Back from an equipment house that supplies memory assembly rooms. Their assemblers thread core planes by hand and lose hours to it. They want a bench machine that threads fine wire through rows of ferrite cores, and would take ten a year.

The planes are fixed. The cores are 1 mm across, 0.7 mm in the bore and 0.25 mm thick. They stand at 45 degrees to the wires, 1.2 mm apart, in groups of four by four on 5.2 mm squares. There are eleven groups by eight, and up to six groups may stay empty. Every core gets wires in both directions.

The wire is 0.05 mm enamelled copper. It comes off its reel curled and catches on the cores; that is the real complaint. It should cross at 0.5 m/s or better and back out after a miss. One filling should hold at least 300 m.

One seated operator works it. Going to the next row should take less than 5 N at the fingers. Changing a plane needs 25 mm clear beside it, level with the plane.

The bench space is 500 mm long, 220 mm deep and 300 mm high, with everything open or drawn out, but not counting the mains plug. One person carries the machine, so 15 kg at most. The room is dry and clean. Each place has 230 V, with 60 W allowed in continuous use, and air at 3 bar, up to 40 l/min.

Nobody may reach anything that turns until it stands still, and that includes a power cut. The electrics go to EN 60204-1.

Their own fitters will look after the machines at customers' sites, so bearings, seals and motors must be catalogue sizes.

They'll pay if our works cost stays near 6,000 euros a machine, with any tooling spread over the first ten.

# The design

**A window 0.3 mm wide**

I start at the core. Seen along the wire, a 0.7 mm bore turned 45 degrees and 0.25 mm thick leaves 0.7 × 0.707 − 0.25 × 0.707 = 0.32 mm. A 0.05 mm wire may therefore stray 0.13 mm to either side. The curl comes from the reel: on a 20 mm barrel the wire bends to 0.05/20 = 0.25% strain, and soft copper keeps a set from about 0.1%.

If the wire turns about its own axis, the bend cannot keep steering it to one side. Turning only the wire, with the reel standing still, would put in one twist per turn, so the whole spool has to spin about the wire's line. At 3,000 rpm and 0.75 m/s, a 60 mm crossing takes 0.08 s, or four turns. Whether that is enough is for a test.

Pushing is the other trap. Over a 125 mm guide tube the wire buckles at π²EI/L² = 23 µN, about its own weight, and then snakes and rubs. So air drags it. A 0.8 mm jet enters the guide at 30 degrees to the wire, pointing forward, just ahead of a ceramic entry nozzle. Vents 20 mm behind the tip let the air off before it reaches the cores. The tip nozzle has a 0.15 mm outlet and stands 2.8 mm from the plane's edge. At 3 bar the jet passes 0.50 mm² × 4 bar absolute × 12 = 24 l/min.

**A spool that spins and still pays out**

The feed must work inside the spinning rotor. A fixed motor acting through a differential would have to match the rotor's speed: an error of 1%, 30 rpm, creeps 0.5 × π × 23 = 36 mm/s of wire. I let a NEMA 17 step motor ride on the rotor instead, fed through six slip rings with two brushes each. It costs brushes, but at standstill it holds the wire.

Its shaft lies on the wire's axis and the spool's spindle lies across it. A rubber-faced cone drives two steel cones at 45 degrees. One carries the spool; the other runs free on the spindle and turns the opposite way, so that its gyroscopic moment opposes the spool's. A 4 N spring takes up wear. Each contact gets 4/(2 × 0.707) = 2.8 N, and with friction of 0.5 at 15 mm radius the two carry 0.04 N m. The motor is rated at 0.05. The wire breaks at about 0.4 N, which is 5 mN m at the winding, so a snagged wire breaks before the cones slip.

The rotor is one piece of stainless steel, with two bars 4 mm thick between its journals. The frame is 56 mm across in a 60 mm chamber. Bearings 6001 and 6805 carry it. A 688 steadies the tail in two O-rings, because three rigid seats would fight each other.

A spin motor in line would add its 70 mm to a machine that is already 454 mm long with the head drawn back, and break the 500 mm limit. It hangs below the rotor and drives it 1:1 by a round belt. With the rotor estimated at 1.1 kg, its inertia is about 0.5 × 1.1 × 0.029² = 4.6 × 10⁻⁴ kg m²; 0.06 N m brings it to speed in some 2.4 s. The motor gives 0.07 N m.

**Rows and columns from one strip**

A second head for the crossing wires would be over 300 mm long in a depth of 220. Instead the plane is lifted off and set down a quarter turn round, on two unequal pins. Rows and columns have the same pitch, so one hardened strip with 44 notches serves both; the rows use 32. The pins take four groups, which leaves 1,344 cores.

A motorised table would need a drive and a reference sensor, and the cost aim speaks against both. A hand wheel turns an 18-tooth pinion of module 0.6 under a rack, and a sprung ball finds the notch. The strip sits on the slider itself, so rack backlash does not reach the cores. The ball's 7 N on a 30 degree flank resists with 4 N, which is 4 × 5.4/17 = 1.3 N at the wheel's rim, plus friction.

Play in nozzle, pins and core seats uses about 0.10 of the 0.13 mm. Only some 0.03 mm is left for notch pitch and setting, and if the 0.04 mm of play on the table's rods opens up, the table yaws by 0.04/45 × 49 = 0.04 mm at the end of a row farthest from the strip. For that reason the table's bed stands on pillars from the box floor, clear of the sheet cover, and peel shims set the cores' height. The yaw alone still exceeds the 0.03 mm left: the ball presses the slider against one side of its rods, but at the strip's ends it pushes beyond the slider's bores. Springs must press the same way; their force has to be worked out, and their drag adds to the wheel's.

The head slides back 30 mm by hand on two 16 mm hardened rods in bronze bushes; in a clean, dry room they need no seals. With about 26 N on each rod, the 176 mm span sags FL³/48EI = 0.004 mm. Stop collars set the travel and a screw locks the head. Should a collar slip, a saddle under the barrel meets a fixed rest after 0.3 mm, before the tip can touch the plane.

**Keeping hands out**

A clear acrylic window closes the rotor chamber. A sprung bolt locks it, and a solenoid must be powered to draw the bolt, so a power cut leaves it shut. The stop button, the stop key and the window switch each drop one relay, which takes both motors off the supply and shorts the spin motor as a brake. A separate timer frees the bolt after 12 s. I estimate 2.2 s to standstill, or 6 s if the belt is off. A wait of 7 s would leave one second in hand, too little on an estimate, so the timer is set to 2 × 6 = 12 s, or to twice the measured coast if that is longer.

The transformer gives 18 V × 3.3 A = 59 VA. Floor, cover and mains panel each have an earth point on bare metal. Two cables and the air hose run to the head, with slack for the slide.

**Ten machines a year**

Ten castings would not repay their patterns, so base, carriage and housing are milled from aluminium stock, and round parts are turned. The box's cover is laser-cut sheet, bent and welded. The only mould is a small one for the cone's rubber. A solid steel base of 450 × 156 × 23 mm would weigh 12.7 kg; in aluminium with three pockets it weighs 2.8 kg.

The rotor is built up with its drum and enters the housing from behind; tail, belt and nozzle follow. The left posts are dowelled to the base and take the rods, the right posts are pushed on and dowelled, and the rods are locked last. For service, the brushes come out with the tail shield, and the table top lifts off on two screws without losing its levelling.

**Against the brief**

- Plane pattern, both directions: met, with four groups empty. Reliable threading: missed by the sum for yaw; to be tested once the slider is sprung.
- 0.5 m/s: 12 turns a second on the bare 20 mm barrel give 0.75 m/s. The step motor's pull at 2,400 steps a second is to be tested. Backing out: the feed reverses, but whether an end bent by a miss comes back without catching is to be tested.
- 300 m: met. 1,820 mm³ of winding at 0.06 × 0.06 mm per wire holds about 500 m.
- One seated operator: missed. Keys and knob face him, but the stop button sits on the back panel, out of his sight, and must move to the front.
- Under 5 N: 1.3 N plus friction, to be tested.
- 25 mm clear: met, 32.8 mm.
- Bench space: met, 454 × 190 × 265 mm of the 500 × 220 × 300, with head and table at their ends and the window at the top of its swing.
- 15 kg: estimated at 12 kg, to be weighed.
- 60 W: to be tested. The 24 V side takes 24 V × 1.9 A = 46 W in continuous use, which leaves 14 W for losses in transformer and rectifier. Starting peaks reach 70 W.
- Air: met, 24 of the 40 l/min at 3 bar.
- Standstill before access: missed while the rotor can run with the window's pane unscrewed; with the pane on, to be tested: by the estimate the timer has 6 s in hand with the belt off. EN 60204-1: missed while the stop button is not within easy reach; the rest is to be tested.
- Catalogue bearings, seals and motors: met for the ball bearings, bushes, seals and motors; missed for the spindle's pointed centres, which we make ourselves. Fitters could not buy bushes of our own making, so head slide and table run in sintered bronze ones of 16 × 20 × 16 and 10 × 14 × 16 mm, and the hand wheel's shaft in lined steel ones of 8 × 10 × 12 mm. The slider is 17 mm high, which leaves 1.5 mm of wall over its bushes; 15 mm would leave 0.5. The centres have no cheap cure: would the buyer take them from us as spares?
- 6,000 euros: not costed; parts, hours and a tenth of the rubber's mould have to be added up before release. Stock material, the hand-moved slide and table and the open-loop feed serve it.

Some weak spots stay open. Nothing senses a jam; the threading tests must show whether the feed needs a sensor. To change the spool, both spindle centres are backed off and set again so that both cones bear. In a power cut, or while the latched stop button keeps the 24 V off, the spool can be reached only with the mains plug out and the window's four screws undone; the buyer has yet to say if that will do. With the pane off, the magnet in its handle still keeps the window switch closed, so a second switch must sense the pane itself.

The model that follows does not have the slider's springs, the moved stop button or the pane's switch yet, and its release waits for all three steps:

1. Measure the coast, and lengthen the timer's 12 s if it calls for that.
2. Work out the springs and redraw the slider with them, move the stop button, add the pane's switch, then do every test left open against the brief, threading first.
3. Cost the machine, and get the buyer's answers on the centres and on reaching the spool without power.

design.py (build123d, millimetres) builds the pieces and their assembly, and ends with product, the parts list, where each made piece names the folder of its shop programs. Its other words: bodies: what moves as one, the first standing still; joins: how the copies of a body hold; joints: a tree, each at 0 in the pose drawn; stops: copies that meet at the end of a range; couples: gears, screws, belts and cables; followers: pushed along until they touch; springs: their two ends; cables: drawn only; order: each copy with the way it comes from, and how far; show: about six seconds of the product at work; window: a spring in windows of both bodies; yearly: how many are made in a year; spec: the ratings, loads, sizes and flows of such a product; drives: what moves each axis; tools: tool points with their payload. Part 1 of 5:

FILE: design.py
"""Wire threader for ferrite core memory matrices."""
import math

from build123d import *


# ---------------------------------------------------------------- sizes
AXIS_Z = 177  # wire axis above the bench
EDGE = 0.3  # broken edge of turned pieces
LEAD_IN = 0.5  # chamfer at the mouth of a seat
CORNER_R = 2.6  # inside corners of milled profiles
PRESS, SLIP, RUN = 0.04, 0.03, 0.05  # fits on the diameter, all taken on the shaft
BUSH_RUN = 0.08  # in a pressed bush, whose bore closes by 0.03
FINE_PITCH, DRIVER_SLOT = 0.5, (1, 1.2)
PITCH = {2: 0.4, 2.5: 0.45, 3: 0.5, 4: 0.7, 5: 0.8, 6: 1, 8: 1.25}
CLEAR = {2: 2.4, 2.5: 2.9, 3: 3.4, 4: 4.5, 5: 5.5, 6: 6.6}
COUNTERBORE = {3: 6.5, 4: 8, 5: 10}
SINK = 2.24  # ISO 10642 head, times the thread

# Base and guides
FOOT_D, FOOT_H = 20, 4
BASE_L, BASE_W, BASE_T = 450, 156, 23
BASE_TOP = FOOT_H + BASE_T
FEET = [(x, y) for x in (15, BASE_L - 15) for y in (-62, 62)]
BASE_POCKETS = [((56, 176), (-62, 62)), ((228, 268), (-62, 46)), ((280, 395), (-62, 62))]
BASE_POCKET_DEPTH, BASE_SEAT = 17, 12
BASE_MARK = (273.5, -70)
POST_T, POST_W, POST_H = 22.5, 34.5, 98
POST_X = (212.5, 411)
ROD_D, ROD_Y, ROD_Z = 16, (BASE_W - POST_W) / 2, 107
ROD_SEAT, ROD_PLAY = 19.1, 0.1  # a post pushed home on its rod stands within its dowel's lead-in
ROD_MARK = (17, 0.5)  # round recess over the rod's end
ROD_X = POST_X[0] + POST_T / 2 - ROD_SEAT + ROD_PLAY
ROD_L = sum(POST_X) - 2 * ROD_X
POSTS = [(x, y) for x in POST_X for y in (-ROD_Y, ROD_Y)]
POST_SCREW_Y = (-10, 10)
POST_PIN_L, POST_PIN_RELIEF = 30, (5, 14)  # the dowels are driven from below, flush with the base
TIE_T, TIE_H, TIE_RIM = 10, 90, 14
TIE_W = BASE_W - 2 * POST_W - 0.2
TIE_X = POST_X[1] + (POST_T - TIE_T) / 2
TIE_SCREW_Y = (-36, 36)
SUPPORT_T, SUPPORT_W, SUPPORT_H = 20, 99, 62
SUPPORT_WALL, SUPPORT_LUG, SUPPORT_LEDGE = 11, 8.5, 44
SUPPORT_SCREWS = [(SUPPORT_T / 2, y) for y in (-41, 41)]
LEDGE_SCREW_X = 15.5
SIDE_ROD_D, SIDE_ROD_L, SIDE_ROD_X, SIDE_ROD_H = 12, 92, 24.5, 30
SIDE_ROD_SCREW_Y, SIDE_ROD_THREAD = (-26, 26), 8
ACCESS_D = 7  # lets a hex key through the end support to the cover's screws
VALVE_AT, VALVE_SCREW_X = (250, 62), (-12, 12)

# Carriage; its origin lies in its left face, level with the rods
SLIDE_TRAVEL = 30
CARRIAGE_X, CARRIAGE_L, CARRIAGE_H = 238, 110, 36
DECK_Z, DECK_T, CHANNEL_W = ROD_Z + CARRIAGE_H / 2, 8, 92
SKIRT_CHAMFER, DECK_BLEND = 4, 2
BUSH_D, BUSH_L = 20, 16
COLLAR_D, COLLAR_L = 28, 10
GRIP_L, GRIP_T, GRIP_H, GRIP_Y = 22, 14, 35, -65
GRIP_X = 1 + GRIP_L / 2
GRIP_SCREW_X = (-5.5, 5.5)
LOCK_X, LOCK_L, LOCK_W, LOCK_H = 91, 27, 22, 10
LOCK_SCREW_X = (-9, 9)
LOCK_KNOB_D, LOCK_KNOB_H, LOCK_SHANK = 15, 9, 24

# Rotor housing; its origin lies on the wire axis, in its left face
HOUSING_X, HOUSING_L, HOUSING_W = 274, 77, 83
RING_D, LEDGE_Z, FOOT_Z = 76, 3, DECK_Z - AXIS_Z
OPENING = (15, 63)
CHAMBER_D, CHAMBER_X = 60, 14.5
FRONT_SEAT_X, FRONT_SEAT_D, NOSE_HOLE_D = 3.5, 28, 22  # bearing 6001
BADGE_X, BADGE_Z, BADGE_DEPTH = (24, 56), (-47, -12), 0.8
HOUSING_SCREWS = [(x, y) for x in (14, 64) for y in (-15, 15)]
HOUSING_PINS = [(27, 0), (51, 0)]
DUCT_X, DUCT_Y, DUCT_H = (7, 70), (25, 38), 18  # cable room in the foot
CABLE_HOLES, CABLE_D = [(-31, -38), (-32, -46)], 5
REED_X, REED_Y, REED_D = 39, -35.5, 4.1
DRUM_SCREW_PCD = 68

# Window, about the wire axis
WINDOW_R, WINDOW_T, WINDOW_GAP = 36.5, 3, 0.4
WINDOW_L = OPENING[1] - OPENING[0] - 2 * WINDOW_GAP
WINDOW_ARC = (22.5, 162.5)
WINDOW_SCREW_ANGLES, WINDOW_SCREW_X = (29.5, 155.5), (4.5, WINDOW_L - 4.5)
HINGE_AT, HINGE_D, HINGE_PIN = (34, 7), 7, 3
LEAF_T, LEAF_ARC = 2, (35, 150)
HANDLE_Y, HANDLE_T = -47, 5
WINDOW_SWING = 112
BOLT_AT, BOLT_D, BOLT_REACH, BOLT_TRAVEL = (-34.9, 5.6), 2.5, 3.2, 4  # guard lock: a sprung bolt passes from the drum through the housing's ring into the handle
BOLT_GUIDE_D, BOLT_SEAT = 2.8, (3, 5)  # its holes in ring and handle
SOLENOID_D, SOLENOID_L, SOLENOID_NOSE, PLUNGER_D, PLUNGER_Z = 10, 25, 5, 5, (2, 14)
LOCK_PLUG_R, LOCK_PLUG_ANGLE = 43, -78

# Drum, tail shield and cap
DRUM_X, DRUM_D, DRUM_L, DRUM_BORE, DRUM_WALL, DRUM_SPIGOT = HOUSING_X + HOUSING_L, 113, 38, 99, 4, 10.5
SHIELD_T, SHIELD_SPIGOT, SHIELD_CUP_D, SHIELD_BORE, SHIELD_L, SHIELD_END = 9.5, 3, 72, 66, 31, 6
SHIELD_X = DRUM_X + DRUM_L
SEAM_AT, SEAM_W = DRUM_L - 4, 0.8
CUSHION_X, CUSHION_CORD, CUSHION_SEAT = (417, 418.7), 1.5, 18.4  # two O-rings let the tail bearing find the rotor's line
TAIL_PLUG_R, TAIL_PLUG_ANGLE = 41, 30
SHIELD_SCREW_PCD, RETAINER_PCD, CAP_SCREW_PCD = 106, 46, 48
RETAINER_D, RETAINER_T = 54, 2
SHIELD_CABLE_R, SHIELD_WINDOW = 40.5, (13, 24, 30)
DRUM_CABLE_X, DRUM_CABLE_ANGLE = 30, -32
GROMMET_L, CABLE_TIE = 9, (7.5, 2.5)  # a tie on the jacket, inside the drum, takes the pull
CAP_D, CAP_BORE, CAP_END = 93, 89, 2.5
CAP_X, CAP_L = SHIELD_X + SHIELD_T, SHIELD_L - SHIELD_T + CAP_END
SLOT_COUNT, SLOT_PITCH, SLOT_W, SLOT_DEPTH, SLOT_FIRST, SLOT_INNER = 6, 6, 3, 13, -1, 30

# Rotor: stations along the wire axis
ROTOR_TURN = 122
NOSE_X, PULLEY_X, FRONT_BEARING_X, MID_BEARING_X, TAIL_BEARING_X = 260.5, 263, 279, 342, 414.5
FRAME_X, FRAME_D, FRAME_ROOM = (289, 340), 56, (292.5, 337)
BAR_IN, BAR_OUT, BAR_W = 21, 25, 26
SPOOL_X = 313.5
JOURNAL_END, FLANGE_X, CUP_X, HUB_X, HUB_T = 352, 349, 360, 386.2, 4.3
FLANGE_PCD, CUP_D, CUP_L, CUP_WALL, CUP_REGISTER, HUB_PLAY = 18, 58, 30, 3, 56, 0.1  # the slip hub is clocked true within its play
CUP_BOLTS = [(x, y) for x in (-24.4, 24.4) for y in (-6, 6)]
NEMA_SIDE, NEMA_HOLES, NEMA_PILOT, NEMA_CORNER, NEMA_L = 42.3, 31, 22, 54, 23  # NEMA 17
LEAD_EXIT, LEAD_CHANNEL, LEAD_ROOM = (6, 2, 5), (12, 51), (20, 2.3)  # the leads leave the motor's side, run down the cup and cross under the hub
FEED_D, FEED_FLAT, MOTOR_SHAFT_D, MOTOR_FLAT, STEP_SHAFT_L = 4, 1.6, 5, 2, 6.5
FEED_BEARING_X, FEED_X = (339, 344), 328
COUPLING_X, COUPLING_D, COUPLING_L, COUPLING_HUB, COUPLING_SCREW_AT = 348.6, 10, 12, 4.1, (2.1, 9.7)
RING_COUNT, RING_PITCH, RING_W, SLIP_D, SLIP_BORE, CARRIER_X, LEAD_R = 6, 3, 2.2, 26, 20, 393, 8
RAMP_D, RAMP_L = 23, 2.6  # lifts the free brushes onto the rings
RING_X = [CARRIER_X + (k + 1) * RING_PITCH - RING_W / 2 for k in range(RING_COUNT)]
BRUSH_D, BRUSH_TIP_D, BRUSH_SLEEVE, BRUSH_TRAVEL = 2, 1.5, 12, 2
BRUSH_L = BRUSH_SLEEVE + BRUSH_TRAVEL / 2  # the sleeve is glued flush with the holder's inner face, which sets the brush at mid-stroke
HOLDER_R, HOLDER_W, HOLDER_SCREWS = ((SLIP_D + BRUSH_TRAVEL) / 2, 23), 18, [(18.5, -5.5), (18.5, 5.5)]
CONE = (13.5, 16.5)  # 45 degree friction band, from the common apex
SQUEEZE = 0.15  # the facing is pressed this far into the cones
SPRING_WIRE, SPRING_D, SPRING_COILS, SPRING_FREE = 0.45, 5.4, 2, 5.4  # 4 N on the driving cone, whose shaft floats in its bearings and coupling
SPOOL_FLANGE, SPOOL_BARREL, SPOOL_HALF, WINDING_D = 25, 20, 11, 23
SPINDLE_HALF, CENTRE_D, CENTRE_L, CENTRE_POINT, CENTRE_FLAT = 20, 4, 10, 2.1, 0.2
PIT_D, PIT_PILOT, PIT_DEPTH = 1.7, 0.8, 2  # centre holes DIN 332 A0.8, filled with grease
NUT_FLATS = 13
STEM_D, BALANCER_BEARING_S, SPOOL_BORE, SPOOL_SEAT = 4, (-7.5, -11.5), 5, -6  # bearings 684
EYELET_D, EYELET_L, EYELET_HOLE, LINER_D, LINER_BORE, LEAD_HOLE_D = 3, 4, 0.5, 2.9, 0.7, 2
BELT_D, BELT_PCD, PULLEY_D, PULLEY_L, GROOVE_AT, PULLEY_SCREW_AT = 3, 26, 28, 10.5, 2.8, 7.8
MOTOR_Z, MOTOR_D, MOTOR_L, MOTOR_PCD = 92, 42, 70, 32
BRACKET_T, BRACKET_W, BRACKET_EAR, BRACKET_SCREW_Y = 8, 46, (76, 8), (-31, 31)

# Nose plate, front block and nozzle; origins on the wire axis
PLATE_X, PLATE_T, PLATE_TOP, PLATE_BODY, PLATE_STEM, PLATE_FLOOR, PLATE_CAP = 260, 14, 23, 60, 42, 2, 23
BLOCK_X, BLOCK_W, BLOCK_Z, TAB_Z, TAB_GAP = 239, 71, (-15, 17), (-7.5, 0.5), 3
BELT_ROOM = 33
PLATE_SCREWS, PLATE_PINS = [(25, 0), (-25, -10), (-25, 10)], [(-25, 0), (0, 19.7)]
BLOCK_SCREWS = [(25, -10), (25, 10)]
MANIFOLD_D, MANIFOLD_X, GUIDE_D, TUBE_D, TUBE_BORE, AIR_D = 16, 241, 10, 2, 1.5, 4
GUIDE_WAIST, GUIDE_NOSE, COCK_PORT_D, VENT_D = 6, (5, 6), 3.5, 1.8
JET_D, JET_ANGLE, JET_R = 0.8, 30, 4  # the air enters slanting forward, and so draws the wire in behind it
NOZZLE_D, NOZZLE_NOSE, ENTRY_NOZZLE, TIP_NOZZLE = 2, 4, (12, 0.2), (19, 0.15)  # ceramic wire nozzles: length and outlet
COCK_X, COCK_Y, COCK_D, COCK_SWING = 253, 16, 8, 90
STOP_POST_AT, STOP_POST_D, STOP_POST_H, OIL_HOLE_AT = (7, 15), 12, 5, (8, -28)
LOBE_AT, LOBE_D = (-3, 7), 8
TOP_SEAM, TOP_SEAM_W, TOP_SEAM_DEPTH, TOP_SCREW_AT = [(12, 10), (12, -19)], 1, 0.5, (11.5, -22.5)
ELBOW_D, ELBOW_Y, ELBOW_X, PORT_D, PORT_PITCH = 14, 43, 231, 9.73, 0.907  # G1/8
BARREL_X, BARREL_D, BARREL_BORE, BARREL_FLANGE, BARREL_FLANGE_T, BARREL_PCD = 134, 20, 6, 33, 4, 25.6
BARREL_FLAT, BARREL_FLAT_L, CLAMP_X, CLAMP_D, CLAMP_SWING = 7, 60, 141.5, 4, 90
BARREL_SEAT = 30
SADDLE_X, SADDLE_L, SADDLE_W, SADDLE_Z, SADDLE_BEVEL = 128, 46, 34, (-19, -5.5), 9
SADDLE_SCREW_X = (150, 160)
SADDLE_PLAY = 0.3  # on the diameter: the tip holder's collar slides in clear of the saddle's cradle
HOLDER_X, CAGE_X, CAGE_D, COLLAR_X, BLACK_RING_X, SHANK_END = 101, 104.5, 17, 118.5, 126.5, 150
TIP_X, TIP_D, TIP_END, TIP_SCREW_X, VENT_X, TIP_PROUD = 94.5, 4, 122, 108, 114.5, 2
CAGE_TURN, CAGE_FLOOR = 135, 4.5
TUBE_X = (116, MANIFOLD_X)
COCK_HEAD, CLAMP_HEAD = 13, 14
LEVER_PIN, LEVER_SLOT = (2, 5, 3), (2.5, 2.2)  # a stop pin (d, length, seat) in an arc (width, depth) under each lever's head
COCK_PIN, CLAMP_PIN, LEVER_SPARE = (6, 135), (4.5, 90), 25  # radius and angle from the lever's arm; spare angle at the resting end
COCK_LEVER_H, CLAMP_LEVER_H = (9.5, 8, 16), (4.2, 3, 9)  # head, arm, finger tab
REST_X, REST_W, REST_H, REST_GAP, REST_SCREW_Y = 106.5, 37, 20.5, 0.3, (-13, 13)

# Control box; its origin lies in its left face, on the top of its floor
BOX_X, BOX_L, BOX_BACK, BOX_Z = 31, 169, 74, 50
PLINTH_T, FLOOR_T, FLOOR_FRONT, FLOOR_GAP = 10, 13, -76, 2.5
BOX_SCREWS = [(x, y) for x in (12, BOX_L - 12) for y in (-60, 66)]
BOX_PINS = [(x, -46) for x in (12, BOX_L - 12)]
WELL_X, WELL_Y, WELL_DEPTH = (10, 159), (-34, 60), 8
SHEET, BEND_R, SKIRT = 2, 2, 9
COVER_GAP, COVER_PLAY = 0.6, 0.15  # round the welded cover's edges, and inside each of its sides
LOW_H, HIGH_H, STEP_X = 101, 112, 73
WALL_Y, WALL_LEAN = -51, 5.5
SHELL_SCREW_Y, SHELL_SCREW_Z, SHELL_THREAD = (-30, 30), -4.5, 5
SLOT_X, SLOT_BACK, SLOT_R = (28, 53), 66, 2
INSET_X, INSET_Y, INSET_R, INSET_LAP, INSET_T, INSET_PLAY = (83, 154), (39, 68), 3, 3, 1.5, 0.3
INSET_SCREW_AT = (142, 52.5)
TRIM_HOLE, TRIM_D, BLANK_D, BLANK_LIP = (112, -11), 6, 7.5, 0.8  # shut by a black blind grommet
SOCKETS, SOCKET_HOLE, SOCKET_ENDS = [(-22, 30), (1, 30), (24, 50)], 12.5, (-8, 22)  # step motor, spin motor, valve
HATCH_X, HATCH_Z, HATCH_LAP = (14, 155), (6, 84), (12, 6)  # the mains panel closes the hatch through which the box is wired
PANEL_SCREWS, CLINCH_HOLE = [(x, z) for x in (7.5, BOX_L - 7.5) for z in (14, 62)], 4.2
INLET_AT, INLET_CUT, STOP_AT = (98, 55), (47.5, 28), (140, 55)  # IEC 60320 C14 module
INLET_BODY, INLET_TABS, TAB_END = (47.2, 27.7), (-8, 0, 8), 27
BOOT_Y, BOOT_T, BOOT_STRETCH, MAINS_LEAD_D = (-33, -9), 1.5, 1.5, 2  # an insulating boot is stretched over the inlet's tabs
TRANSFORMER_AT, TRANSFORMER_D, TRANSFORMER_H, TRANSFORMER_SEAT = (51, 13), 80, 38, 30
EARTH_AT, STUD_AT, HOOD_STUD_AT, STUD_D, STUD_L = (38, 65.5), (40, 45), (52, 78), 4, 16  # earth points of floor, mains panel and shell
LUG_T, TOOTHED_T, STUD_NUT_T = 0.8, 0.5, 3.2  # the mains panel is bare; the other earth points are masked from the paint over 11 mm
PCB_T, PCB_L, PCB_W, PCB_X, PCB_Y = 1.6, 68, 44, 126, (-10, 36)
PCB_HOLES = [(x, y) for x in (-30, 30) for y in (-18, 18)]
CONSOLE = [(-69, 0), (-69, 17.5), (-52, 41), (-52, 52), (-44, 52), (-44, 0)]
CONSOLE_SLOPE = (CONSOLE[2][0] - CONSOLE[1][0]) / (CONSOLE[2][1] - CONSOLE[1][1])
CONSOLE_BACK, CONSOLE_TOP, STRIP_Y = CONSOLE[4][0], CONSOLE[4][1], CONSOLE[3][0]
CONSOLE_SCREWS = [(x, -56) for x in (34, 135)]
KEY_Z, KEY_H, KEY_WIDE, KEY_NARROW, KEY_PLAY, KEY_PROUD, KEY_TRAVEL = 28.5, 11, 23, 11.2, 0.3, 1.4, 1
KEY_WINDOWS = (20.5, 47.5, 121.5, 148.5)
KEY_ROOM_Y, KEY_ROOM_H, KEY_SOCKET = -50, 17, 3.5
KEY_X = (*KEY_WINDOWS[:3], KEY_WINDOWS[3] - 5.9, KEY_WINDOWS[3] + 5.9)
LAMP_Z, LAMP_D = 46.5, 3
STRIP_L, STRIP_H, STRIP_T = (65, 62), 10, 1
STRIP_SCREW_X, STRIP_THREAD = (4.5, BOX_L - 4.5), 5
TICKS, TICK_L, TICK_DEPTH = [(69, 1), (75, 1.5), (82, 2), (89, 2.5)], 6, 0.4
KNOB_X, KNOB_Z, KNOB_D, KNOB_L, KNOB_SWING = BOX_L / 2, 21.5, 30, 27, 135
KNOB_BORE, KNOB_SCREW_AT, POT_SHAFT, POT_FLAT, POT_BUSH, POT_H = 25, 20, 6, 1.5, (10, 6), 8  # Piher PC-16
POT_PITCH, POT_WALL, POT_SEAT_D, POT_NUT = 0.75, 2, 20, (14, 2.2)  # its nut clamps it to the console, under the knob
KNOB_GAP, KNOB_PIN, KNOB_PIN_AT, KNOB_SLOT = 1, (2, 8, 5), (12.5, -90), (2.5, 2.5)  # a pin in an arc in the knob's back stops it 15 degrees short of the potentiometer's ends
KEY_BOARD_Y, KEY_BOARD_X, KEY_BOARD_Z = -36, (2.5, 166.5), (4, 50.5)
KEY_BOARD_HOLES = [(7, 12), (34, 41), (62, 41), (101, 19), (132, 41), (162, 12)]
# Plugs: board, name, ways, place on the board
PLUGS = [("Supply", "J2", 2, (18, 17)), ("Supply", "J3", 4, (0, -17)),
         ("Drive", "J1", 4, (-18.6, 17)), ("Drive", "J2", 8, (13.5, -17)), ("Drive", "J4", 2, (21.1, 17)), ("Drive", "J5", 10, (2.5, 17))]
PLUG_NAMES = {2: "Two-way plug", 4: "Four-way plug", 8: "Eight-way plug", 10: "Ten-way plug"}
PLUG_PITCH, PLUG_W, PLUG_H, KEY_PLUG_AT = 2.5, 5.8, 10, (KNOB_X, 42)
AC_PLUG_AT, SPIN_PLUG_AT, VH_PITCH, VH_W, VH_H = (-18, 17), (-14, -16.5), 3.96, 8.5, 16.5  # JST VH

# Table
MASK_FIELDS, FIELD, MASK_T, MASK_LINE, MASK_BEVEL = (11, 8), 5.2, 1, 0.4, 0.5  # the fields are square, so rows and columns share their notches
MASK_X, MASK_Y = [(start, start + n * FIELD) for start, n in zip((34.5, -9.6), MASK_FIELDS)]
CORE_D, CORE_COUNT, CORE_PITCH = 1, 4, 1.2  # cores 1 x 0.7 x 0.25, four by four in each field
SEAT_L, SEAT_W, SEAT_DEPTH = 0.95, 0.3, 0.3  # each stands on edge at 45 degrees in a seat, on a film of tacky wax
COLUMNS, ROWS, INDEXES = [[start + (k + 0.5) * FIELD + (j - (CORE_COUNT - 1) / 2) * CORE_PITCH for k in range(n) for j in range(CORE_COUNT)]
                          for start, n in ((MASK_X[0], MASK_FIELDS[0]), (MASK_Y[0], MASK_FIELDS[1]), (MASK_Y[0], MASK_FIELDS[0]))]
# For the crossing wires the mask is lifted and set down a quarter turn clockwise about the middle of its right-hand square, which lays its columns on INDEXES.
# The pins stand on one diagonal of that square; the mask has a hole for the large and a slot for the small one on both diagonals
MASK_PIVOT, MASK_PIN_R = (MASK_X[1] - MASK_FIELDS[1] * FIELD / 2, sum(MASK_Y) / 2), (MASK_FIELDS[1] - 1) * FIELD / math.sqrt(2)
MASK_PIN_D, MASK_PIN_ANGLES, MASK_TURNS, MASK_PLAY, MASK_SLOT = (2, 2.5), (225, 45), (0, 90), 0.04, 1
OVERRUN = 0.2
INDEX_RANGE = (round(-INDEXES[-1] - OVERRUN, 1), round(OVERRUN - INDEXES[0], 1))
PILLARS, PILLAR_D, PILLAR_SPIGOT, PILLAR_SEAT = [(16, -23), (16, 49), (62, 60)], 14, (10, 2.5), 4  # carry the bed on the box's floor, clear of the cover
PILLAR_THREAD, PILLAR_SCREW_SEAT, BED_SEAT = 11, 4.5, 9.5
BED_X, BED_Y, BED_Z = (33.5, 100), (-42.5, 71.5), (121, 157.5)
BED_FLOOR, BED_CORNER, SLIDER_Y = 139, (12, 5.5), (10.5, 55.5)  # the cut corner lets the cover's nuts pass
STRIP_WAY_X, RACK_WAY_W, RACK_WAY_Z = (41.5, 50), 10, 134  # notch strip and rack run out through the bed's end walls
TABLE_X = BOX_X + sum(SLOT_X) / 2
TABLE_ROD_D, TABLE_ROD_PLAY, TABLE_ROD_X, TABLE_ROD_Z, TABLE_ROD_L = 10, 0.04, (-13, 13), 148, 113
TABLE_BUSH_D, TABLE_BUSH_L = 14, 16
SLIDER_W, SLIDER_H, NECK_W, RACK_W, SLIDER_SCREW_Y, SLIDER_PIN_Y = 51, 17, 22, 8, (15, 28), (21.5, 49)
NOTCH_W, NOTCH_ANGLE = 1, 120  # a sprung ball holds the slider by a hardened strip, which has a notch for each row or column
NOTCH_STRIP_T, NOTCH_WEB, NOTCH_BLEND, NOTCH_BAND, NOTCH_SCREWS = 4, 2, 0.5, (-0.5, 3.5), [(17, -4), (49, -4)]
DETENT_Y, DETENT_BALL, DETENT_L, DETENT_LIP = 14, 1.5, 7, 1.4
DETENT_STROKE, DETENT_SET = 0.4, 0.1  # it is screwed in until the seated ball is pressed by this much; a crest presses it 0.17 more
DETENT_NUT_SEAT = (9, 3.5)  # plunger and lock nut are reached through a hole of this size in the cover
MODULE, TEETH, BACKLASH, PINION_END = 0.6, 18, 0.06, 76.5  # the pinion is cut on its shaft, and small enough to go in through the bush's seat
WHEEL_Y, WHEEL_Z, WHEEL_X, WHEEL_D, WHEEL_L, WHEEL_SCREW_X = 13, 130, 3, 34, 16, 14
SHAFT_D, SHAFT_X, SHAFT_FLAT, SHAFT_PLAY, CLIP_GROOVE = 8, 8, 3.3, 0.1, (6, 0.75)  # DIN 6799 6
SHAFT_CENTRE = 2.5  # a 60 degree centre hole for the tailstock
WHEEL_BUSH_X, WHEEL_HEAD_D, WHEEL_FLATS = (25, 65), 16, (14, 5.5)
WHEEL_LINER_D, WHEEL_LINER_L = 10, 12  # a bought bush at each end of the threaded one carries the shaft
WHEEL_THREAD, WHEEL_PITCH, WHEEL_THREAD_L, WHEEL_SEAT_D = 14, 1, 9, 12.5  # bush, shaft and pinion screw into the bed from outside, as one
TABLE_Z, TABLE_T, TABLE_SPAN_X, TABLE_SPAN_Y, TABLE_RECESS = BOX_Z + HIGH_H + 1, 4, (31, 93.5), (-35.5, 98), (8, 14, 0.8)
TABLE_POSTS = [(x, y) for x in (36, 88.5) for y in (-29.5, 92.5)]
TABLE_POST_D, TABLE_POST_H, CLEAR_T = 8.5, 5, 3
FINGER_HOLE, FRAME_HOLE, FINGER_D = (47.5, -23.5), (47.5, -15.5), 7
CLEAR_Z = AXIS_Z - CORE_D / 2 + SEAT_DEPTH - MASK_T - CLEAR_T  # the cores' holes lie on the wire axis
# A shim under each post, bought twice this thick, is peeled to level the rows up or down; the plate is turned in its screws' play to lay them along a taut wire
SHIM_T = round(CLEAR_Z - TABLE_POST_H - TABLE_T - TABLE_Z, 2)

RIGHT, LEFT, BACK, FRONT, UP, DOWN = (1, 0, 0), (-1, 0, 0), (0, 1, 0), (0, -1, 0), (0, 0, 1), (0, 0, -1)
CUT = Mode.SUBTRACT


# ---------------------------------------------------------------- features
def both(size, middle=0):
    return middle - size / 2, middle + size / 2


def polar(r, angle):
    return r * math.cos(math.radians(angle)), r * math.sin(math.radians(angle))


def bolt_circle(pcd, count, start=0):
    return [polar(pcd / 2, start + 360 * k / count) for k in range(count)]


def square(side):
    return [(u, v) for u in both(side) for v in both(side)]


def on(axis, at, spots):
    """Points of a pattern on the face square to an axis."""
    return [{"X": (at, u, v), "Y": (u, at, v), "Z": (u, v, at)}[axis] for u, v in spots]


def face_of(axis, span):
    return {"X": Plane.YZ.offset(span[0]), "Y": Plane.XZ.offset(-span[1]), "Z": Plane.XY.offset(span[0])}[axis]


def prism(axis, corners, span, mode=Mode.ADD):
    """Extrudes an outline of (u, v) or (u, v, radius) corners along an axis."""
    plane = face_of(axis, span)
    with BuildSketch(plane) as sketch:
        Polygon(*[c[:2] for c in corners], align=None)
        for c in corners:
            if len(c) > 2 and c[2]:
                fillet(sketch.vertices().sort_by_distance((c[0], c[1], 0))[0], c[2])
    extrude(sketch.sketch, span[1] - span[0], dir=plane.z_dir, mode=mode)


def pad(axis, u, v, span, r=0, mode=Mode.ADD):
    """Extrudes a rectangle with round corners along an axis."""
    prism(axis, [(u[0], v[0], r), (u[1], v[0], r), (u[1], v[1], r), (u[0], v[1], r)], span, mode)


def peg(axis, spots, d, span, mode=Mode.ADD):
    """Extrudes circles along an axis."""
    with BuildSketch(face_of(axis, span)) as sketch:
        with Locations(*spots):
            Circle(d / 2)
    extrude(sketch.sketch, span[1] - span[0], mode=mode)


def slot(axis, a, b, width, span, mode=CUT):
    """A slot with round ends, from centre a to centre b."""
    with BuildSketch(face_of(axis, span)) as sketch:
        with Locations(((a[0] + b[0]) / 2, (a[1] + b[1]) / 2)):
            SlotCenterToCenter(math.dist(a, b), width, math.degrees(math.atan2(b[1] - a[1], b[0] - a[0])))
    extrude(sketch.sketch, span[1] - span[0], mode=mode)


def arc_band(r0, r1, angles, span):
    """Part of a ring about X, between two angles counted from +Y."""
    with BuildSketch(face_of("X", span)) as sketch:
        with BuildLine():
            for r in (r0, r1):
                CenterArc((0, 0), r, angles[0], angles[1] - angles[0])
            for a in angles:
                Line(polar(r0, a), polar(r1, a))
        make_face()
    extrude(sketch.sketch, span[1] - span[0], dir=RIGHT)


def arc_groove(r, angles, width, depth):
    """A groove about Z with round ends, in the face at z = 0."""
    with BuildSketch() as sketch:
        with BuildLine() as way:
            CenterArc((0, 0), r, angles[0], angles[1] - angles[0])
        SlotArc(way.edge(), width)
    extrude(sketch.sketch, depth, dir=UP, mode=CUT)


def round_corners(part, spots):
    """The cutter's radius in the inside corners that run along X next to these (y, z)."""
    edges = part.edges().filter_by(Axis.X)
    fillet([e for e in edges if any(math.dist(tuple(e.center())[1:], spot) < 0.8 for spot in spots)], CORNER_R)


def point_of(d):
    """Length of a 118 degree drill point."""
    return d / 2 / math.tan(math.radians(59))


def hole(mouths, way, d, depth, blind=False, bore=None, sink=0, core=None, clear=0):
    """Holes from their mouths along a way. bore: (d, depth) of a counterbore; sink: diameter of a
    countersink; core: (d, depth) of a tap drill that runs on; clear: length freed before the mouth."""
    section = [(0, -clear)]
    if bore:
        section += [(bore[0] / 2, -clear), (bore[0] / 2, bore[1]), (d / 2, bore[1])]
    elif sink:
        section += [(sink / 2, -clear)] * bool(clear) + [(sink / 2, 0), (d / 2, (sink - d) / 2)]
    else:
        section += [(d / 2, -clear)]
    section += [(d / 2, depth)]
    if core:
        d, depth = core
        section += [(d / 2, section[-1][1]), (d / 2, depth)]
    section += [(0, depth + point_of(d) * blind)]
    tool = Solid.revolve(Face(Wire.make_polygon([(r, 0, z) for r, z in section])), 360, Axis.Z)
    add([Plane(m, z_dir=way).location * tool for m in mouths], mode=CUT)


def tapped(mouths, way, size, depth, through=False, pitch=None, clear=0):
    """Tapped holes; in a blind one the tap drill runs two pitches further."""
    pitch = pitch or PITCH[size]
    core = None if through else (round((size - pitch) * 20) / 20, depth + 2 * pitch)
    hole(mouths, way, size, depth, blind=not through, core=core, clear=clear)


def screw_holes(mouths, way, size, depth, seat=0, sunk=False):
    """Clearance holes, counterbored down to a seat or countersunk."""
    hole(mouths, way, CLEAR[size], depth, bore=(COUNTERBORE[size], seat) if seat else None, sink=SINK * size + 0.1 if sunk else 0)


def pin_holes(mouths, way, d, depth, through=False):
    """Reamed holes with a lead-in."""
    hole(mouths, way, d, depth, blind=not through, sink=d + 2 * EDGE, core=None if through else (d - 0.2, depth + 1))


def contour(profile):
    """Half section (r, z) of a turned piece. A profile is (start, outside, bore), each side a list of steps
    (d, up to z) or cones (d, d, up to z). Square corners are broken by EDGE, or by the profile's fourth size outside and its fifth in the bore."""
    def side(steps):
        z, points = profile[0], []
        for *ds, end in steps:
            points += [(ds[0] / 2, z), (ds[-1] / 2, end)]
            z = end
        return points

    outside = side(profile[1])
    ends, (edge, bore_edge, *_) = (outside[0][1], outside[-1][1]), (*profile[3:], EDGE, EDGE)
    raw = outside + side(profile[2] or [(0, ends[1])])[::-1]
    raw = [p for k, p in enumerate(raw) if math.dist(p, raw[k - 1]) > 1e-6]
    points = []
    for a, b, c in zip(raw[-1:] + raw, raw, raw[1:] + raw[:1]):
        la, lc = math.dist(a, b), math.dist(b, c)
        turn = ((b[0] - a[0]) * (c[1] - b[1]) - (b[1] - a[1]) * (c[0] - b[0])) / la / lc
        size = min(edge if b in outside else bore_edge, 0.4 * la, 0.4 * lc)
        fine_bore = b not in outside and (b[0] < 1.2 or b[0] < 3.9 and b[1] not in ends)
        if turn > 0.999 and b[0] > 0.5 and size > 0.15 and not fine_bore:
            points += [tuple(q + (p - q) * size / n for p, q in zip(far, b)) for far, n in ((a, la), (c, lc))]
        else:
            points.append(b)
    return points


def turned(profile):
    """Revolves a profile about Z."""
    with BuildSketch(Plane.XZ) as sketch:
        Polygon(*contour(profile), align=None)
    revolve(sketch.sketch, Axis.Z)


def make_turned(profile):
    with BuildPart() as piece:
        turned(profile)
    return piece.part


def radial(r, angle, z):
    """Mouth and way of a hole that runs toward Z."""
    return [(*polar(r, angle), z)], (*polar(-1, angle), 0)


# ---------------------------------------------------------------- base and guides
POST_SCREWS = [(x, y + v) for x, y in POSTS for v in POST_SCREW_Y]
TIE_SCREWS = [(TIE_X, y) for y in TIE_SCREW_Y]
BOX_BOLTS = [(BOX_X + x, y) for x, y in BOX_SCREWS]
BOX_DOWELS = [(BOX_X + x, y) for x, y in BOX_PINS]
VALVE_SCREWS = [(VALVE_AT[0] + x, VALVE_AT[1]) for x in VALVE_SCREW_X]


def make_base():
    with BuildPart() as base:
        pad("Z", (0, BASE_L), both(BASE_W), (0, BASE_T), 1)
        for x, y in BASE_POCKETS:
            pad("Z", x, y, (0, BASE_POCKET_DEPTH), 11, CUT)
        screw_holes(on("Z", 0, POST_SCREWS + TIE_SCREWS + SUPPORT_SCREWS + BOX_BOLTS), UP, 5, BASE_T, BASE_SEAT)
        screw_holes(on("Z", 0, VALVE_SCREWS), UP, 4, BASE_T, BASE_SEAT)
        pin_holes(on("Z", BASE_T, BOX_DOWELS), DOWN, 4, 8)
        pin_holes(on("Z", BASE_T, POSTS), DOWN, 4, BASE_T, through=True)
        hole(on("Z", 0, POSTS), UP, *POST_PIN_RELIEF)
        tapped(on("Z", BASE_T, [(LEDGE_SCREW_X, 0)]), DOWN, 4, 9)
        hole(on("Z", BASE_T, [BASE_MARK]), DOWN, 3, 3, blind=True)
    return base.part


def make_post():
    with BuildPart() as post:
        pad("X", both(POST_W), (0, POST_H), both(POST_T))
        fillet(post.edges().filter_by(Axis.X).group_by(Axis.Z)[-1], 2)
        hole([(POST_T / 2, 0, ROD_Z - BASE_TOP)], LEFT, ROD_D, ROD_SEAT, sink=ROD_D + 2 * LEAD_IN)
        hole([(-POST_T / 2, 0, ROD_Z - BASE_TOP)], RIGHT, *ROD_MARK)
        tapped([(0, 0, POST_H)], DOWN, 8, DECK_Z - ROD_Z, through=True)
        tapped([(0, y, 0) for y in POST_SCREW_Y], UP, 5, 12)
        pin_holes([(0, 0, 0)], UP, 4, 9)
    return post.part


def make_tie_plate():
    with BuildPart() as tie:
        pad("X", both(TIE_W), (0, TIE_H), both(TIE_T))
        pad("X", both(TIE_W - 2 * TIE_RIM), (TIE_RIM, TIE_H - TIE_RIM), both(TIE_T), 9, CUT)
        tapped([(0, y, 0) for y in TIE_SCREW_Y], UP, 5, 12)
    return tie.part


GUIDE_ROD = (0, [(ROD_D - BUSH_RUN, ROD_L)], None, LEAD_IN)
STOP_COLLAR = (0, [(COLLAR_D, COLLAR_L)], [(ROD_D, COLLAR_L)])
LOCK_SCREW = (-LOCK_SHANK - LOCK_KNOB_H, [(LOCK_KNOB_D, -LOCK_SHANK), (4.6, 2 - LOCK_SHANK), (6, -3), (4.4, 0)], None, LEAD_IN)


def make_guide_rod():
    return make_turned(GUIDE_ROD)


def make_stop_collar():
    with BuildPart() as collar:
        turned(STOP_COLLAR)
        tapped(*radial(COLLAR_D / 2, 180, COLLAR_L / 2), 5, COLLAR_D / 2, through=True)
    return collar.part


def make_end_support():
    with BuildPart() as support:
        pad("Z", (0, SUPPORT_T), both(SUPPORT_W), (0, SUPPORT_H))
        pad("Z", (SUPPORT_WALL, 2 * SUPPORT_T), both(SUPPORT_W - 2 * SUPPORT_LUG), (SUPPORT_LEDGE, SUPPORT_H), 4.5, CUT)
        peg("Y", [(SIDE_ROD_X, SIDE_ROD_H)], SIDE_ROD_D, both(SUPPORT_W), CUT)
        screw_holes([(LEDGE_SCREW_X, 0, SUPPORT_LEDGE)], DOWN, 4, SUPPORT_LEDGE)
        screw_holes([(0, y, SIDE_ROD_H) for y in SIDE_ROD_SCREW_Y], RIGHT, 4, SUPPORT_T, 5)
        hole([(0, y, BOX_Z + SHELL_SCREW_Z - BASE_TOP) for y in SHELL_SCREW_Y], RIGHT, ACCESS_D, SUPPORT_T)
        tapped(on("Z", 0, SUPPORT_SCREWS), UP, 5, 12)
    return support.part


def make_side_rod():
    with BuildPart() as rod:
        peg("Y", [(0, 0)], SIDE_ROD_D, both(SIDE_ROD_L))
        tapped([(-SIDE_ROD_D / 2, y, 0) for y in SIDE_ROD_SCREW_Y], RIGHT, 4, SIDE_ROD_THREAD)
    return rod.part


# ---------------------------------------------------------------- carriage
HEAD_ON_DECK = HOUSING_X - CARRIAGE_X
BELT_X = PULLEY_X + GROOVE_AT


def make_carriage():
    low, top = both(CARRIAGE_H)
    c = SKIRT_CHAMFER
    with BuildPart() as carriage:
        prism("Y", [(c, low), (CARRIAGE_L - c, low), (CARRIAGE_L, low + c), (CARRIAGE_L, top), (0, top), (0, low + c)], both(BASE_W))
        fillet(carriage.edges().filter_by(Axis.X).group_by(Axis.Z)[-1], DECK_BLEND)
        pad("X", both(CHANNEL_W), (low, top - DECK_T), (0, CARRIAGE_L), mode=CUT)
        pad("Z", both(2 * HEAD_ON_DECK), both(CHANNEL_W), (low, top), 7, CUT)
        for x, way in ((0, RIGHT), (CARRIAGE_L, LEFT)):
            hole(on("X", x, [(-ROD_Y, 0), (ROD_Y, 0)]), way, BUSH_D, CARRIAGE_L / 2, sink=BUSH_D + 2 * LEAD_IN)
        slot("Z", *[(HEAD_ON_DECK + x, -sum(DUCT_Y) / 2) for x in (DUCT_X[0] + 14, DUCT_X[1] - 7)], 13, (0, top))
        under = top - DECK_T
        screw_holes([(HEAD_ON_DECK + x, y, under) for x, y in HOUSING_SCREWS], UP, 5, DECK_T, 2.5)
        pin_holes([(HEAD_ON_DECK + x, y, top) for x, y in HOUSING_PINS], DOWN, 4, DECK_T, through=True)
        tapped([(HEAD_ON_DECK + BRACKET_T / 2, y, under) for y in BRACKET_SCREW_Y], UP, 4, DECK_T, through=True)
        tapped([(GRIP_X + x, GRIP_Y - 4, low) for x in GRIP_SCREW_X], UP, 3, 6)
        tapped([(LOCK_X + x, -ROD_Y + 8 * s, low) for x, s in zip(LOCK_SCREW_X, (-1, 1))], UP, 3, 6)
        screw_holes([(LOCK_X, -ROD_Y, low)], UP, 6, -low)
    return carriage.part


def make_slide_grip():
    with BuildPart() as grip:
        pad("Z", both(GRIP_L), both(GRIP_T), (-GRIP_H, 0), 1)
        screw_holes([(x, -2, -GRIP_H) for x in GRIP_SCREW_X], UP, 3, GRIP_H, GRIP_H - 25)
    return grip.part


def make_lock_block():
    with BuildPart() as block:
        pad("Z", both(LOCK_L), both(LOCK_W + 3), (-LOCK_H, 0), 1)
        tapped([(0, 0, 0)], DOWN, 6, LOCK_H, through=True)
        screw_holes([(x, 8 * s, -LOCK_H) for x, s in zip(LOCK_SCREW_X, (-1, 1))], UP, 3, LOCK_H, 3.2)
    return block.part


def make_lock_screw():
    return make_turned(LOCK_SCREW)


def make_motor_bracket():
    top = DECK_Z - DECK_T - MOTOR_Z
    ear, w = top - BRACKET_EAR[1], BRACKET_W / 2
    with BuildPart() as bracket:
        side = [(w, -w, 12), (w, ear, 3.5), (BRACKET_EAR[0] / 2, ear), (BRACKET_EAR[0] / 2, top)]
        prism("X", side + [(-c[0], *c[1:]) for c in side[::-1]], (0, BRACKET_T))
        pin_holes([(BRACKET_T, 0, 0)], LEFT, NEMA_PILOT, BRACKET_T, through=True)
        screw_holes(on("X", 0, bolt_circle(MOTOR_PCD, 4, 45)), RIGHT, 3, BRACKET_T, 3.2)
        screw_holes([(BRACKET_T / 2, y, top) for y in BRACKET_SCREW_Y], DOWN, 4, BRACKET_EAR[1])
    return bracket.part


# ---------------------------------------------------------------- housing and window
def make_housing():
    with BuildPart() as housing:
        pad("X", both(HOUSING_W), (FOOT_Z, LEDGE_Z), (0, HOUSING_L))
        peg("X", [(0, 0)], RING_D, (0, HOUSING_L))
        pad("Y", OPENING, (LEDGE_Z, RING_D), both(HOUSING_W), mode=CUT)
        round_corners(housing, [(y, LEDGE_Z) for y in both(RING_D)])
        hole([(HOUSING_L, 0, 0)], LEFT, CHAMBER_D, HOUSING_L - CHAMBER_X, sink=CHAMBER_D + 2 * LEAD_IN)
        hole([(CHAMBER_X, 0, 0)], LEFT, FRONT_SEAT_D, CHAMBER_X - FRONT_SEAT_X)
        hole([(0, 0, 0)], RIGHT, NOSE_HOLE_D, FRONT_SEAT_X)
        pad("Y", BADGE_X, BADGE_Z, both(2 * BADGE_DEPTH, -HOUSING_W / 2), 2.5, CUT)
        for y in (DUCT_Y, (-DUCT_Y[1], -DUCT_Y[0])):
            pad("Z", DUCT_X, y, (FOOT_Z, FOOT_Z + DUCT_H), 4.5, CUT)
        hole(on("X", 0, CABLE_HOLES), RIGHT, CABLE_D + 1, DUCT_X[0] + 5)
        hole([(REED_X, REED_Y, FOOT_Z + DUCT_H)], UP, REED_D, 1 - FOOT_Z - DUCT_H, blind=True)
        tapped(on("Z", FOOT_Z, HOUSING_SCREWS), UP, 5, 12)
        pin_holes(on("Z", FOOT_Z, HOUSING_PINS), UP, 4, 8)
        tapped(on("X", 0, PLATE_SCREWS), RIGHT, 4, 9)
        pin_holes(on("X", 0, PLATE_PINS), RIGHT, 3, 6)
        tapped(on("X", HOUSING_L, bolt_circle(DRUM_SCREW_PCD, 3, 90)), LEFT, 4, 9)
        pin_holes(on("X", 0, [HINGE_AT]), RIGHT, HINGE_PIN, OPENING[0], through=True)
        pin_holes(on("X", HOUSING_L, [HINGE_AT]), LEFT, HINGE_PIN, HOUSING_L - OPENING[1], through=True)
        hole(on("X", HOUSING_L, [BOLT_AT]), LEFT, BOLT_GUIDE_D, HOUSING_L - OPENING[1])
    return housing.part


def window_screws(angle, r):
    """Mouths and way of the two screws at one edge of the window."""
    return [(x, *polar(r, angle)) for x in WINDOW_SCREW_X], (0, *polar(-1, angle))


def make_window():
    with BuildPart() as window:
        arc_band(WINDOW_R - WINDOW_T, WINDOW_R, WINDOW_ARC, (0, WINDOW_L))
        for angle in WINDOW_SCREW_ANGLES:
            screw_holes(*window_screws(angle, WINDOW_R), 2, WINDOW_T + 1)
    return window.part


def make_window_hinge():
    inside = WINDOW_R - WINDOW_T
    with BuildPart() as hinge:
        arc_band(inside - LEAF_T, inside, (12, LEAF_ARC[0]), (0, WINDOW_L))
        peg("X", [HINGE_AT], HINGE_D, (0, WINDOW_L))
        round_corners(hinge, [polar(inside, WINDOW_ARC[0] - 5)])
        for x, way in ((0, RIGHT), (WINDOW_L, LEFT)):
            hole(on("X", x, [HINGE_AT]), way, HINGE_PIN + 0.1, 7, blind=True)
        tapped(*window_screws(WINDOW_SCREW_ANGLES[0], inside), 2, LEAF_T + 0.5, through=True)
    return hinge.part


def make_window_handle():
    inside, top = WINDOW_R - WINDOW_T, LEDGE_Z + HANDLE_T
    with BuildPart() as handle:
        arc_band(inside - LEAF_T, inside, (LEAF_ARC[1], 180), (0, WINDOW_L))
        split(bisect_by=Plane.XY.offset(LEDGE_Z))
        pad("X", (HANDLE_Y, LEAF_T / 2 - inside), (LEDGE_Z, top), (0, WINDOW_L))
        round_corners(handle, [(-math.sqrt(inside ** 2 - top ** 2), top)])
        tapped(*window_screws(WINDOW_SCREW_ANGLES[1], inside), 2, LEAF_T + 0.5, through=True)
        hole([(REED_X - OPENING[0] - WINDOW_GAP, REED_Y, LEDGE_Z)], UP, 4.05, 2.1)
        hole(on("X", WINDOW_L, [BOLT_AT]), LEFT, *BOLT_SEAT, blind=True)
    return handle.part


# ---------------------------------------------------------------- drum, tail shield and cap
MID_SEAT = MID_BEARING_X - DRUM_X
DRUM = (-DRUM_SPIGOT, [(CHAMBER_D - SLIP, 0), (DRUM_D, SEAM_AT), (DRUM_D - SEAM_W, SEAM_AT + SEAM_W), (DRUM_D, DRUM_L)],
        [(33, MID_SEAT), (37, MID_SEAT + 7), (RETAINER_D + 1, DRUM_WALL), (DRUM_BORE, DRUM_L)], LEAD_IN)  # bearing 6805
RETAINER = (0, [(RETAINER_D, RETAINER_T)], [(33, RETAINER_T)], 0, 0)
TAIL_SHIELD = (-SHIELD_SPIGOT, [(DRUM_BORE - 0.1, 0), (DRUM_D, SHIELD_T), (CAP_BORE - 0.1, SHIELD_T + 2), (SHIELD_CUP_D, SHIELD_L)],
               [(SHIELD_BORE, SHIELD_L - SHIELD_END), (16.4, CUSHION_X[0] - 1 - SHIELD_X), (CUSHION_SEAT, SHIELD_L)], LEAD_IN)  # bearing 688
CAP = (0, [(CAP_D, CAP_L)], [(CAP_BORE, CAP_L - CAP_END), (0, CAP_L)], LEAD_IN)
HOLDER_BOLTS = [(s * u, v) for s in (-1, 1) for u, v in HOLDER_SCREWS]


def make_drum():
    with BuildPart() as drum:
        turned(DRUM)
        screw_holes(on("Z", DRUM_WALL, bolt_circle(DRUM_SCREW_PCD, 3, 180)), DOWN, 4, DRUM_WALL, sunk=True)
        tapped(on("Z", MID_SEAT + 7, bolt_circle(RETAINER_PCD, 3)), DOWN, 3, DRUM_SPIGOT + MID_SEAT + 7, through=True)
        tapped(on("Z", DRUM_L, bolt_circle(SHIELD_SCREW_PCD, 3, 60)), DOWN, 3, 8)
        tapped([(-BOLT_AT[1], BOLT_AT[0], DRUM_WALL)], DOWN, SOLENOID_NOSE, DRUM_WALL, through=True)
        hole(*radial(DRUM_D / 2, DRUM_CABLE_ANGLE, DRUM_CABLE_X), CABLE_D + 1, GROMMET_L)
    return drum.part


def make_bearing_retainer():
    with BuildPart() as retainer:
        turned(RETAINER)
        screw_holes(on("Z", RETAINER_T, bolt_circle(RETAINER_PCD, 3)), DOWN, 3, RETAINER_T)
    return retainer.part

def make_tail_shield():
    with BuildPart() as shield:
        turned(TAIL_SHIELD)
        screw_holes(on("Z", SHIELD_T, bolt_circle(SHIELD_SCREW_PCD, 3, 60)), DOWN, 3, SHIELD_T)
        screw_holes(on("Z", SHIELD_L, HOLDER_BOLTS), DOWN, 3, SHIELD_END, sunk=True)
        tapped(on("Z", SHIELD_L, bolt_circle(CAP_SCREW_PCD, 3, 90)), DOWN, 3, SHIELD_END, through=True)
        hole([(SHIELD_CABLE_R, 0, SHIELD_T + 2)], DOWN, CABLE_D + 1, SHIELD_T + 2 + SHIELD_SPIGOT)
        for x in ((20, CAP_D), (-CAP_D, -20)):
            pad("X", both(SHIELD_WINDOW[2]), SHIELD_WINDOW[:2], x, 3.5, CUT)
    return shield.part


def make_cap():
    with BuildPart() as cap:
        turned(CAP)
        for k in range(SLOT_COUNT):
            x = -SLOT_FIRST - k * SLOT_PITCH
            for s in (-1, 1):
                slot("Z", (x, s * SLOT_INNER), (x, s * CAP_D), SLOT_W, (CAP_L - SLOT_DEPTH, CAP_L))
        screw_holes(on("Z", CAP_L, bolt_circle(CAP_SCREW_PCD, 3, 90)), DOWN, 3, CAP_END)
    return cap.part


# ---------------------------------------------------------------- rotor; Z is the wire axis, X the spindle
def station(x):
    """A place on the wire axis, counted from the spool's centre."""
    return x - SPOOL_X


BEARING_FIT = 0.007  # k5 journals, N7 seats
ROTOR = (station(NOSE_X),
         [(4, 6, station(NOSE_X + 1)), (6, station(PULLEY_X)), (12 - SLIP, station(FRONT_BEARING_X - 1)), (12 + BEARING_FIT, station(FRONT_BEARING_X + 6.8)),
          (11.6, station(FRONT_BEARING_X + 8)), (16, station(FRAME_X[0])), (FRAME_D, station(FRAME_X[1])), (28.5, station(MID_BEARING_X)), (25 + BEARING_FIT, station(JOURNAL_END))],
         [(EYELET_D, station(FRAME_ROOM[0] + 1)), (0, station(FRAME_ROOM[1] - 1)), (7.5, station(FEED_BEARING_X[0])), (9 - BEARING_FIT, station(FEED_BEARING_X[1] + 4)), (COUPLING_D + 1, station(JOURNAL_END))])
JOURNAL_FLAT = 5.4
FLANGE_L = CUP_X - FLANGE_X
ROTOR_FLANGE = (0, [(28.5, FLANGE_L - 4.5), (CUP_D, FLANGE_L)], [(25.03, JOURNAL_END - FLANGE_X + 0.2), (11, FLANGE_L - 4.5), (25, FLANGE_L)])
MOTOR_CUP = (-1.5, [(25 - SLIP, 0), (CUP_D, CUP_L)], [(NEMA_PILOT, CUP_WALL), (40, HUB_X - CUP_X), (CUP_REGISTER, CUP_L)])
SLIP_HUB = (0, [(CUP_REGISTER - HUB_PLAY, HUB_T), (13, CARRIER_X - HUB_X), (10 - SLIP, TAIL_BEARING_X - HUB_X), (8 + BEARING_FIT, TAIL_BEARING_X + 5 - HUB_X)], None)
RING_CARRIER = (0, [(SLIP_D, RING_PITCH - RING_W), (SLIP_BORE - RUN, RING_PITCH)], [(10, RING_PITCH)], 0)
SLIP_RING = (0, [(SLIP_D, RING_W)], [(SLIP_BORE, RING_W)], 0)
BRUSH_RAMP = (0, [(SLIP_D, 0.3), (SLIP_D, RAMP_D, RAMP_L)], [(10, RAMP_L)], 0, 0)
FEED_SHAFT = (0, [(FEED_D - SLIP / 3, COUPLING_X + COUPLING_HUB - FEED_X)], None)
BEARING_SPACER = (0, [(8.8, 9 + PRESS, EDGE), (9 + PRESS, 1)], [(7, 1)], 0, 0)  # pressed into the journal, it holds the front feed bearing against the cone spring
FACING_BORE, DRIVER_HUB_D, DRIVER_END, DRIVER_SCREW = 24, 20, 22.5, 20.1
SPRING_L = station(FEED_BEARING_X[0]) - DRIVER_END
DRIVING_CONE = (CONE[0], [(FACING_BORE, CONE[1]), (30, CONE[1] + 1.2), (DRIVER_HUB_D, DRIVER_END)], [(FEED_D, DRIVER_END)])
CONE_IN, CONE_RIM, CONE_OUT = SPOOL_HALF + 0.5, 16.8, 17.6
PIVOT_TAPER = 2 * math.tan(math.radians(30))
PIT_APEX, PIT_SEAT = PIT_D / PIVOT_TAPER, (PIT_D - PIT_PILOT) / PIVOT_TAPER
SPINDLE_CONE = (-SPINDLE_HALF,
                [(3, BALANCER_BEARING_S[1] - 2.6), (STEM_D - SLIP / 3, SPOOL_SEAT + 0.5), (SPOOL_BORE - RUN, SPOOL_HALF), (12, CONE_IN), (2 * CONE_IN, 2 * CONE_RIM, CONE_RIM), (2 * CONE_RIM, CONE_OUT),
                 (10, 8, CONE_OUT + 1), (8, SPINDLE_HALF)],
                [(PIT_D, PIT_PILOT, PIT_SEAT - SPINDLE_HALF), (PIT_PILOT, PIT_DEPTH - SPINDLE_HALF), (0, SPINDLE_HALF - PIT_DEPTH),
                 (PIT_PILOT, SPINDLE_HALF - PIT_SEAT), (PIT_PILOT, PIT_D, SPINDLE_HALF)])
BALANCING_CONE = (-CONE_OUT, [(2 * CONE_RIM, -CONE_RIM), (2 * CONE_RIM, 2 * CONE_IN, -CONE_IN), (12, SPOOL_SEAT - 0.6)], [(9 - BEARING_FIT, BALANCER_BEARING_S[0]), (7.5, SPOOL_SEAT - 0.6)])
SPOOL = (-SPOOL_HALF, [(SPOOL_FLANGE, 2 - SPOOL_HALF), (SPOOL_BARREL, SPOOL_HALF - 2), (SPOOL_FLANGE, SPOOL_HALF)], [(13.5, SPOOL_SEAT), (SPOOL_BORE, SPOOL_HALF)])
SPACER_L = SPOOL_SEAT - BALANCER_BEARING_S[0]
SPOOL_SPACER = (0, [(7, SPACER_L - 0.5), (5.5, SPACER_L)], [(STEM_D + 0.1, SPACER_L)], 0, 0)
CENTRE = (CENTRE_FLAT / PIVOT_TAPER, [(CENTRE_FLAT, CENTRE_POINT * PIVOT_TAPER, CENTRE_POINT), (CENTRE_D, CENTRE_L)], None)
CENTRE_NUT = (0, [(15, 3)], [(CENTRE_D, 3)])
ROTOR_PULLEY = (0, [(PULLEY_D, 2 * GROOVE_AT - 0.2), (22, PULLEY_L)], [(12, PULLEY_L)])
MOTOR_PULLEY = (0, [(PULLEY_D, 2 * GROOVE_AT - 0.2), (16, PULLEY_L)], [(MOTOR_SHAFT_D, PULLEY_L)])
NEMA_BOLTS = square(NEMA_HOLES)
LINER_X = (NOSE_X + EYELET_L, FRAME_ROOM[0] + 0.5 - EYELET_L)


def make_rotor():
    room = [station(x) for x in FRAME_ROOM]
    with BuildPart() as rotor:
        turned(ROTOR)
        pad("Y", both(2 * BAR_IN), room, both(FRAME_D), 3.5, CUT)
        for s in (-1, 1):
            pad("X", sorted((s * BAR_W / 2, s * FRAME_D)), room, both(FRAME_D), mode=CUT)
            pad("Y", sorted((s * BAR_OUT, s * FRAME_D)), room, both(FRAME_D), mode=CUT)
            tapped([(s * BAR_OUT, 0, 0)], (-s, 0, 0), CENTRE_D, BAR_OUT - BAR_IN, through=True, pitch=FINE_PITCH)
        pad("X", (JOURNAL_FLAT, 7), both(7, station(PULLEY_X + PULLEY_SCREW_AT)), both(12), mode=CUT)
        tapped(on("Z", station(JOURNAL_END), bolt_circle(FLANGE_PCD, 3)), DOWN, 3, 7.5)
    return rotor.part


def make_rotor_flange():
    with BuildPart() as flange:
        turned(ROTOR_FLANGE)
        screw_holes(on("Z", FLANGE_L - 4.5, bolt_circle(FLANGE_PCD, 3)), DOWN, 3, 4)
        tapped(on("Z", FLANGE_L, CUP_BOLTS), DOWN, 3, 4.5, through=True)
    return flange.part


def nema_outline(side, corner):
    """A step motor's square with its corners cut off."""
    h = side / 2
    k = corner / math.sqrt(2) - h
    return [(h, -k), (h, k), (k, h), (-k, h), (-h, k), (-h, -k), (-k, -h), (k, -h)]


def make_motor_cup():
    with BuildPart() as cup:
        turned(MOTOR_CUP)
        prism("Z", [(*c, 4.5) for c in nema_outline(NEMA_SIDE + 1, NEMA_CORNER + 1)], (CUP_WALL, CUP_L), CUT)
        pad("Z", both(LEAD_CHANNEL[0]), both(LEAD_CHANNEL[1]), (CUP_WALL, CUP_L), 4.5, CUT)  # on both sides, for balance
        screw_holes(on("Z", 0, NEMA_BOLTS), UP, 3, CUP_WALL, sunk=True)
        screw_holes(on("Z", 0, CUP_BOLTS), UP, 3, CUP_L)
    return cup.part


def make_slip_hub():
    with BuildPart() as hub:
        turned(SLIP_HUB)
        pad("Z", both(LEAD_ROOM[0]), both(LEAD_CHANNEL[1]), (0, LEAD_ROOM[1]), 4.5, CUT)
        screw_holes(on("Z", HUB_T, CUP_BOLTS), DOWN, 3, HUB_T + 1)
        hole(on("Z", HUB_T, bolt_circle(2 * LEAD_R, RING_COUNT)), DOWN, LEAD_HOLE_D, HUB_T + 1)
    return hub.part
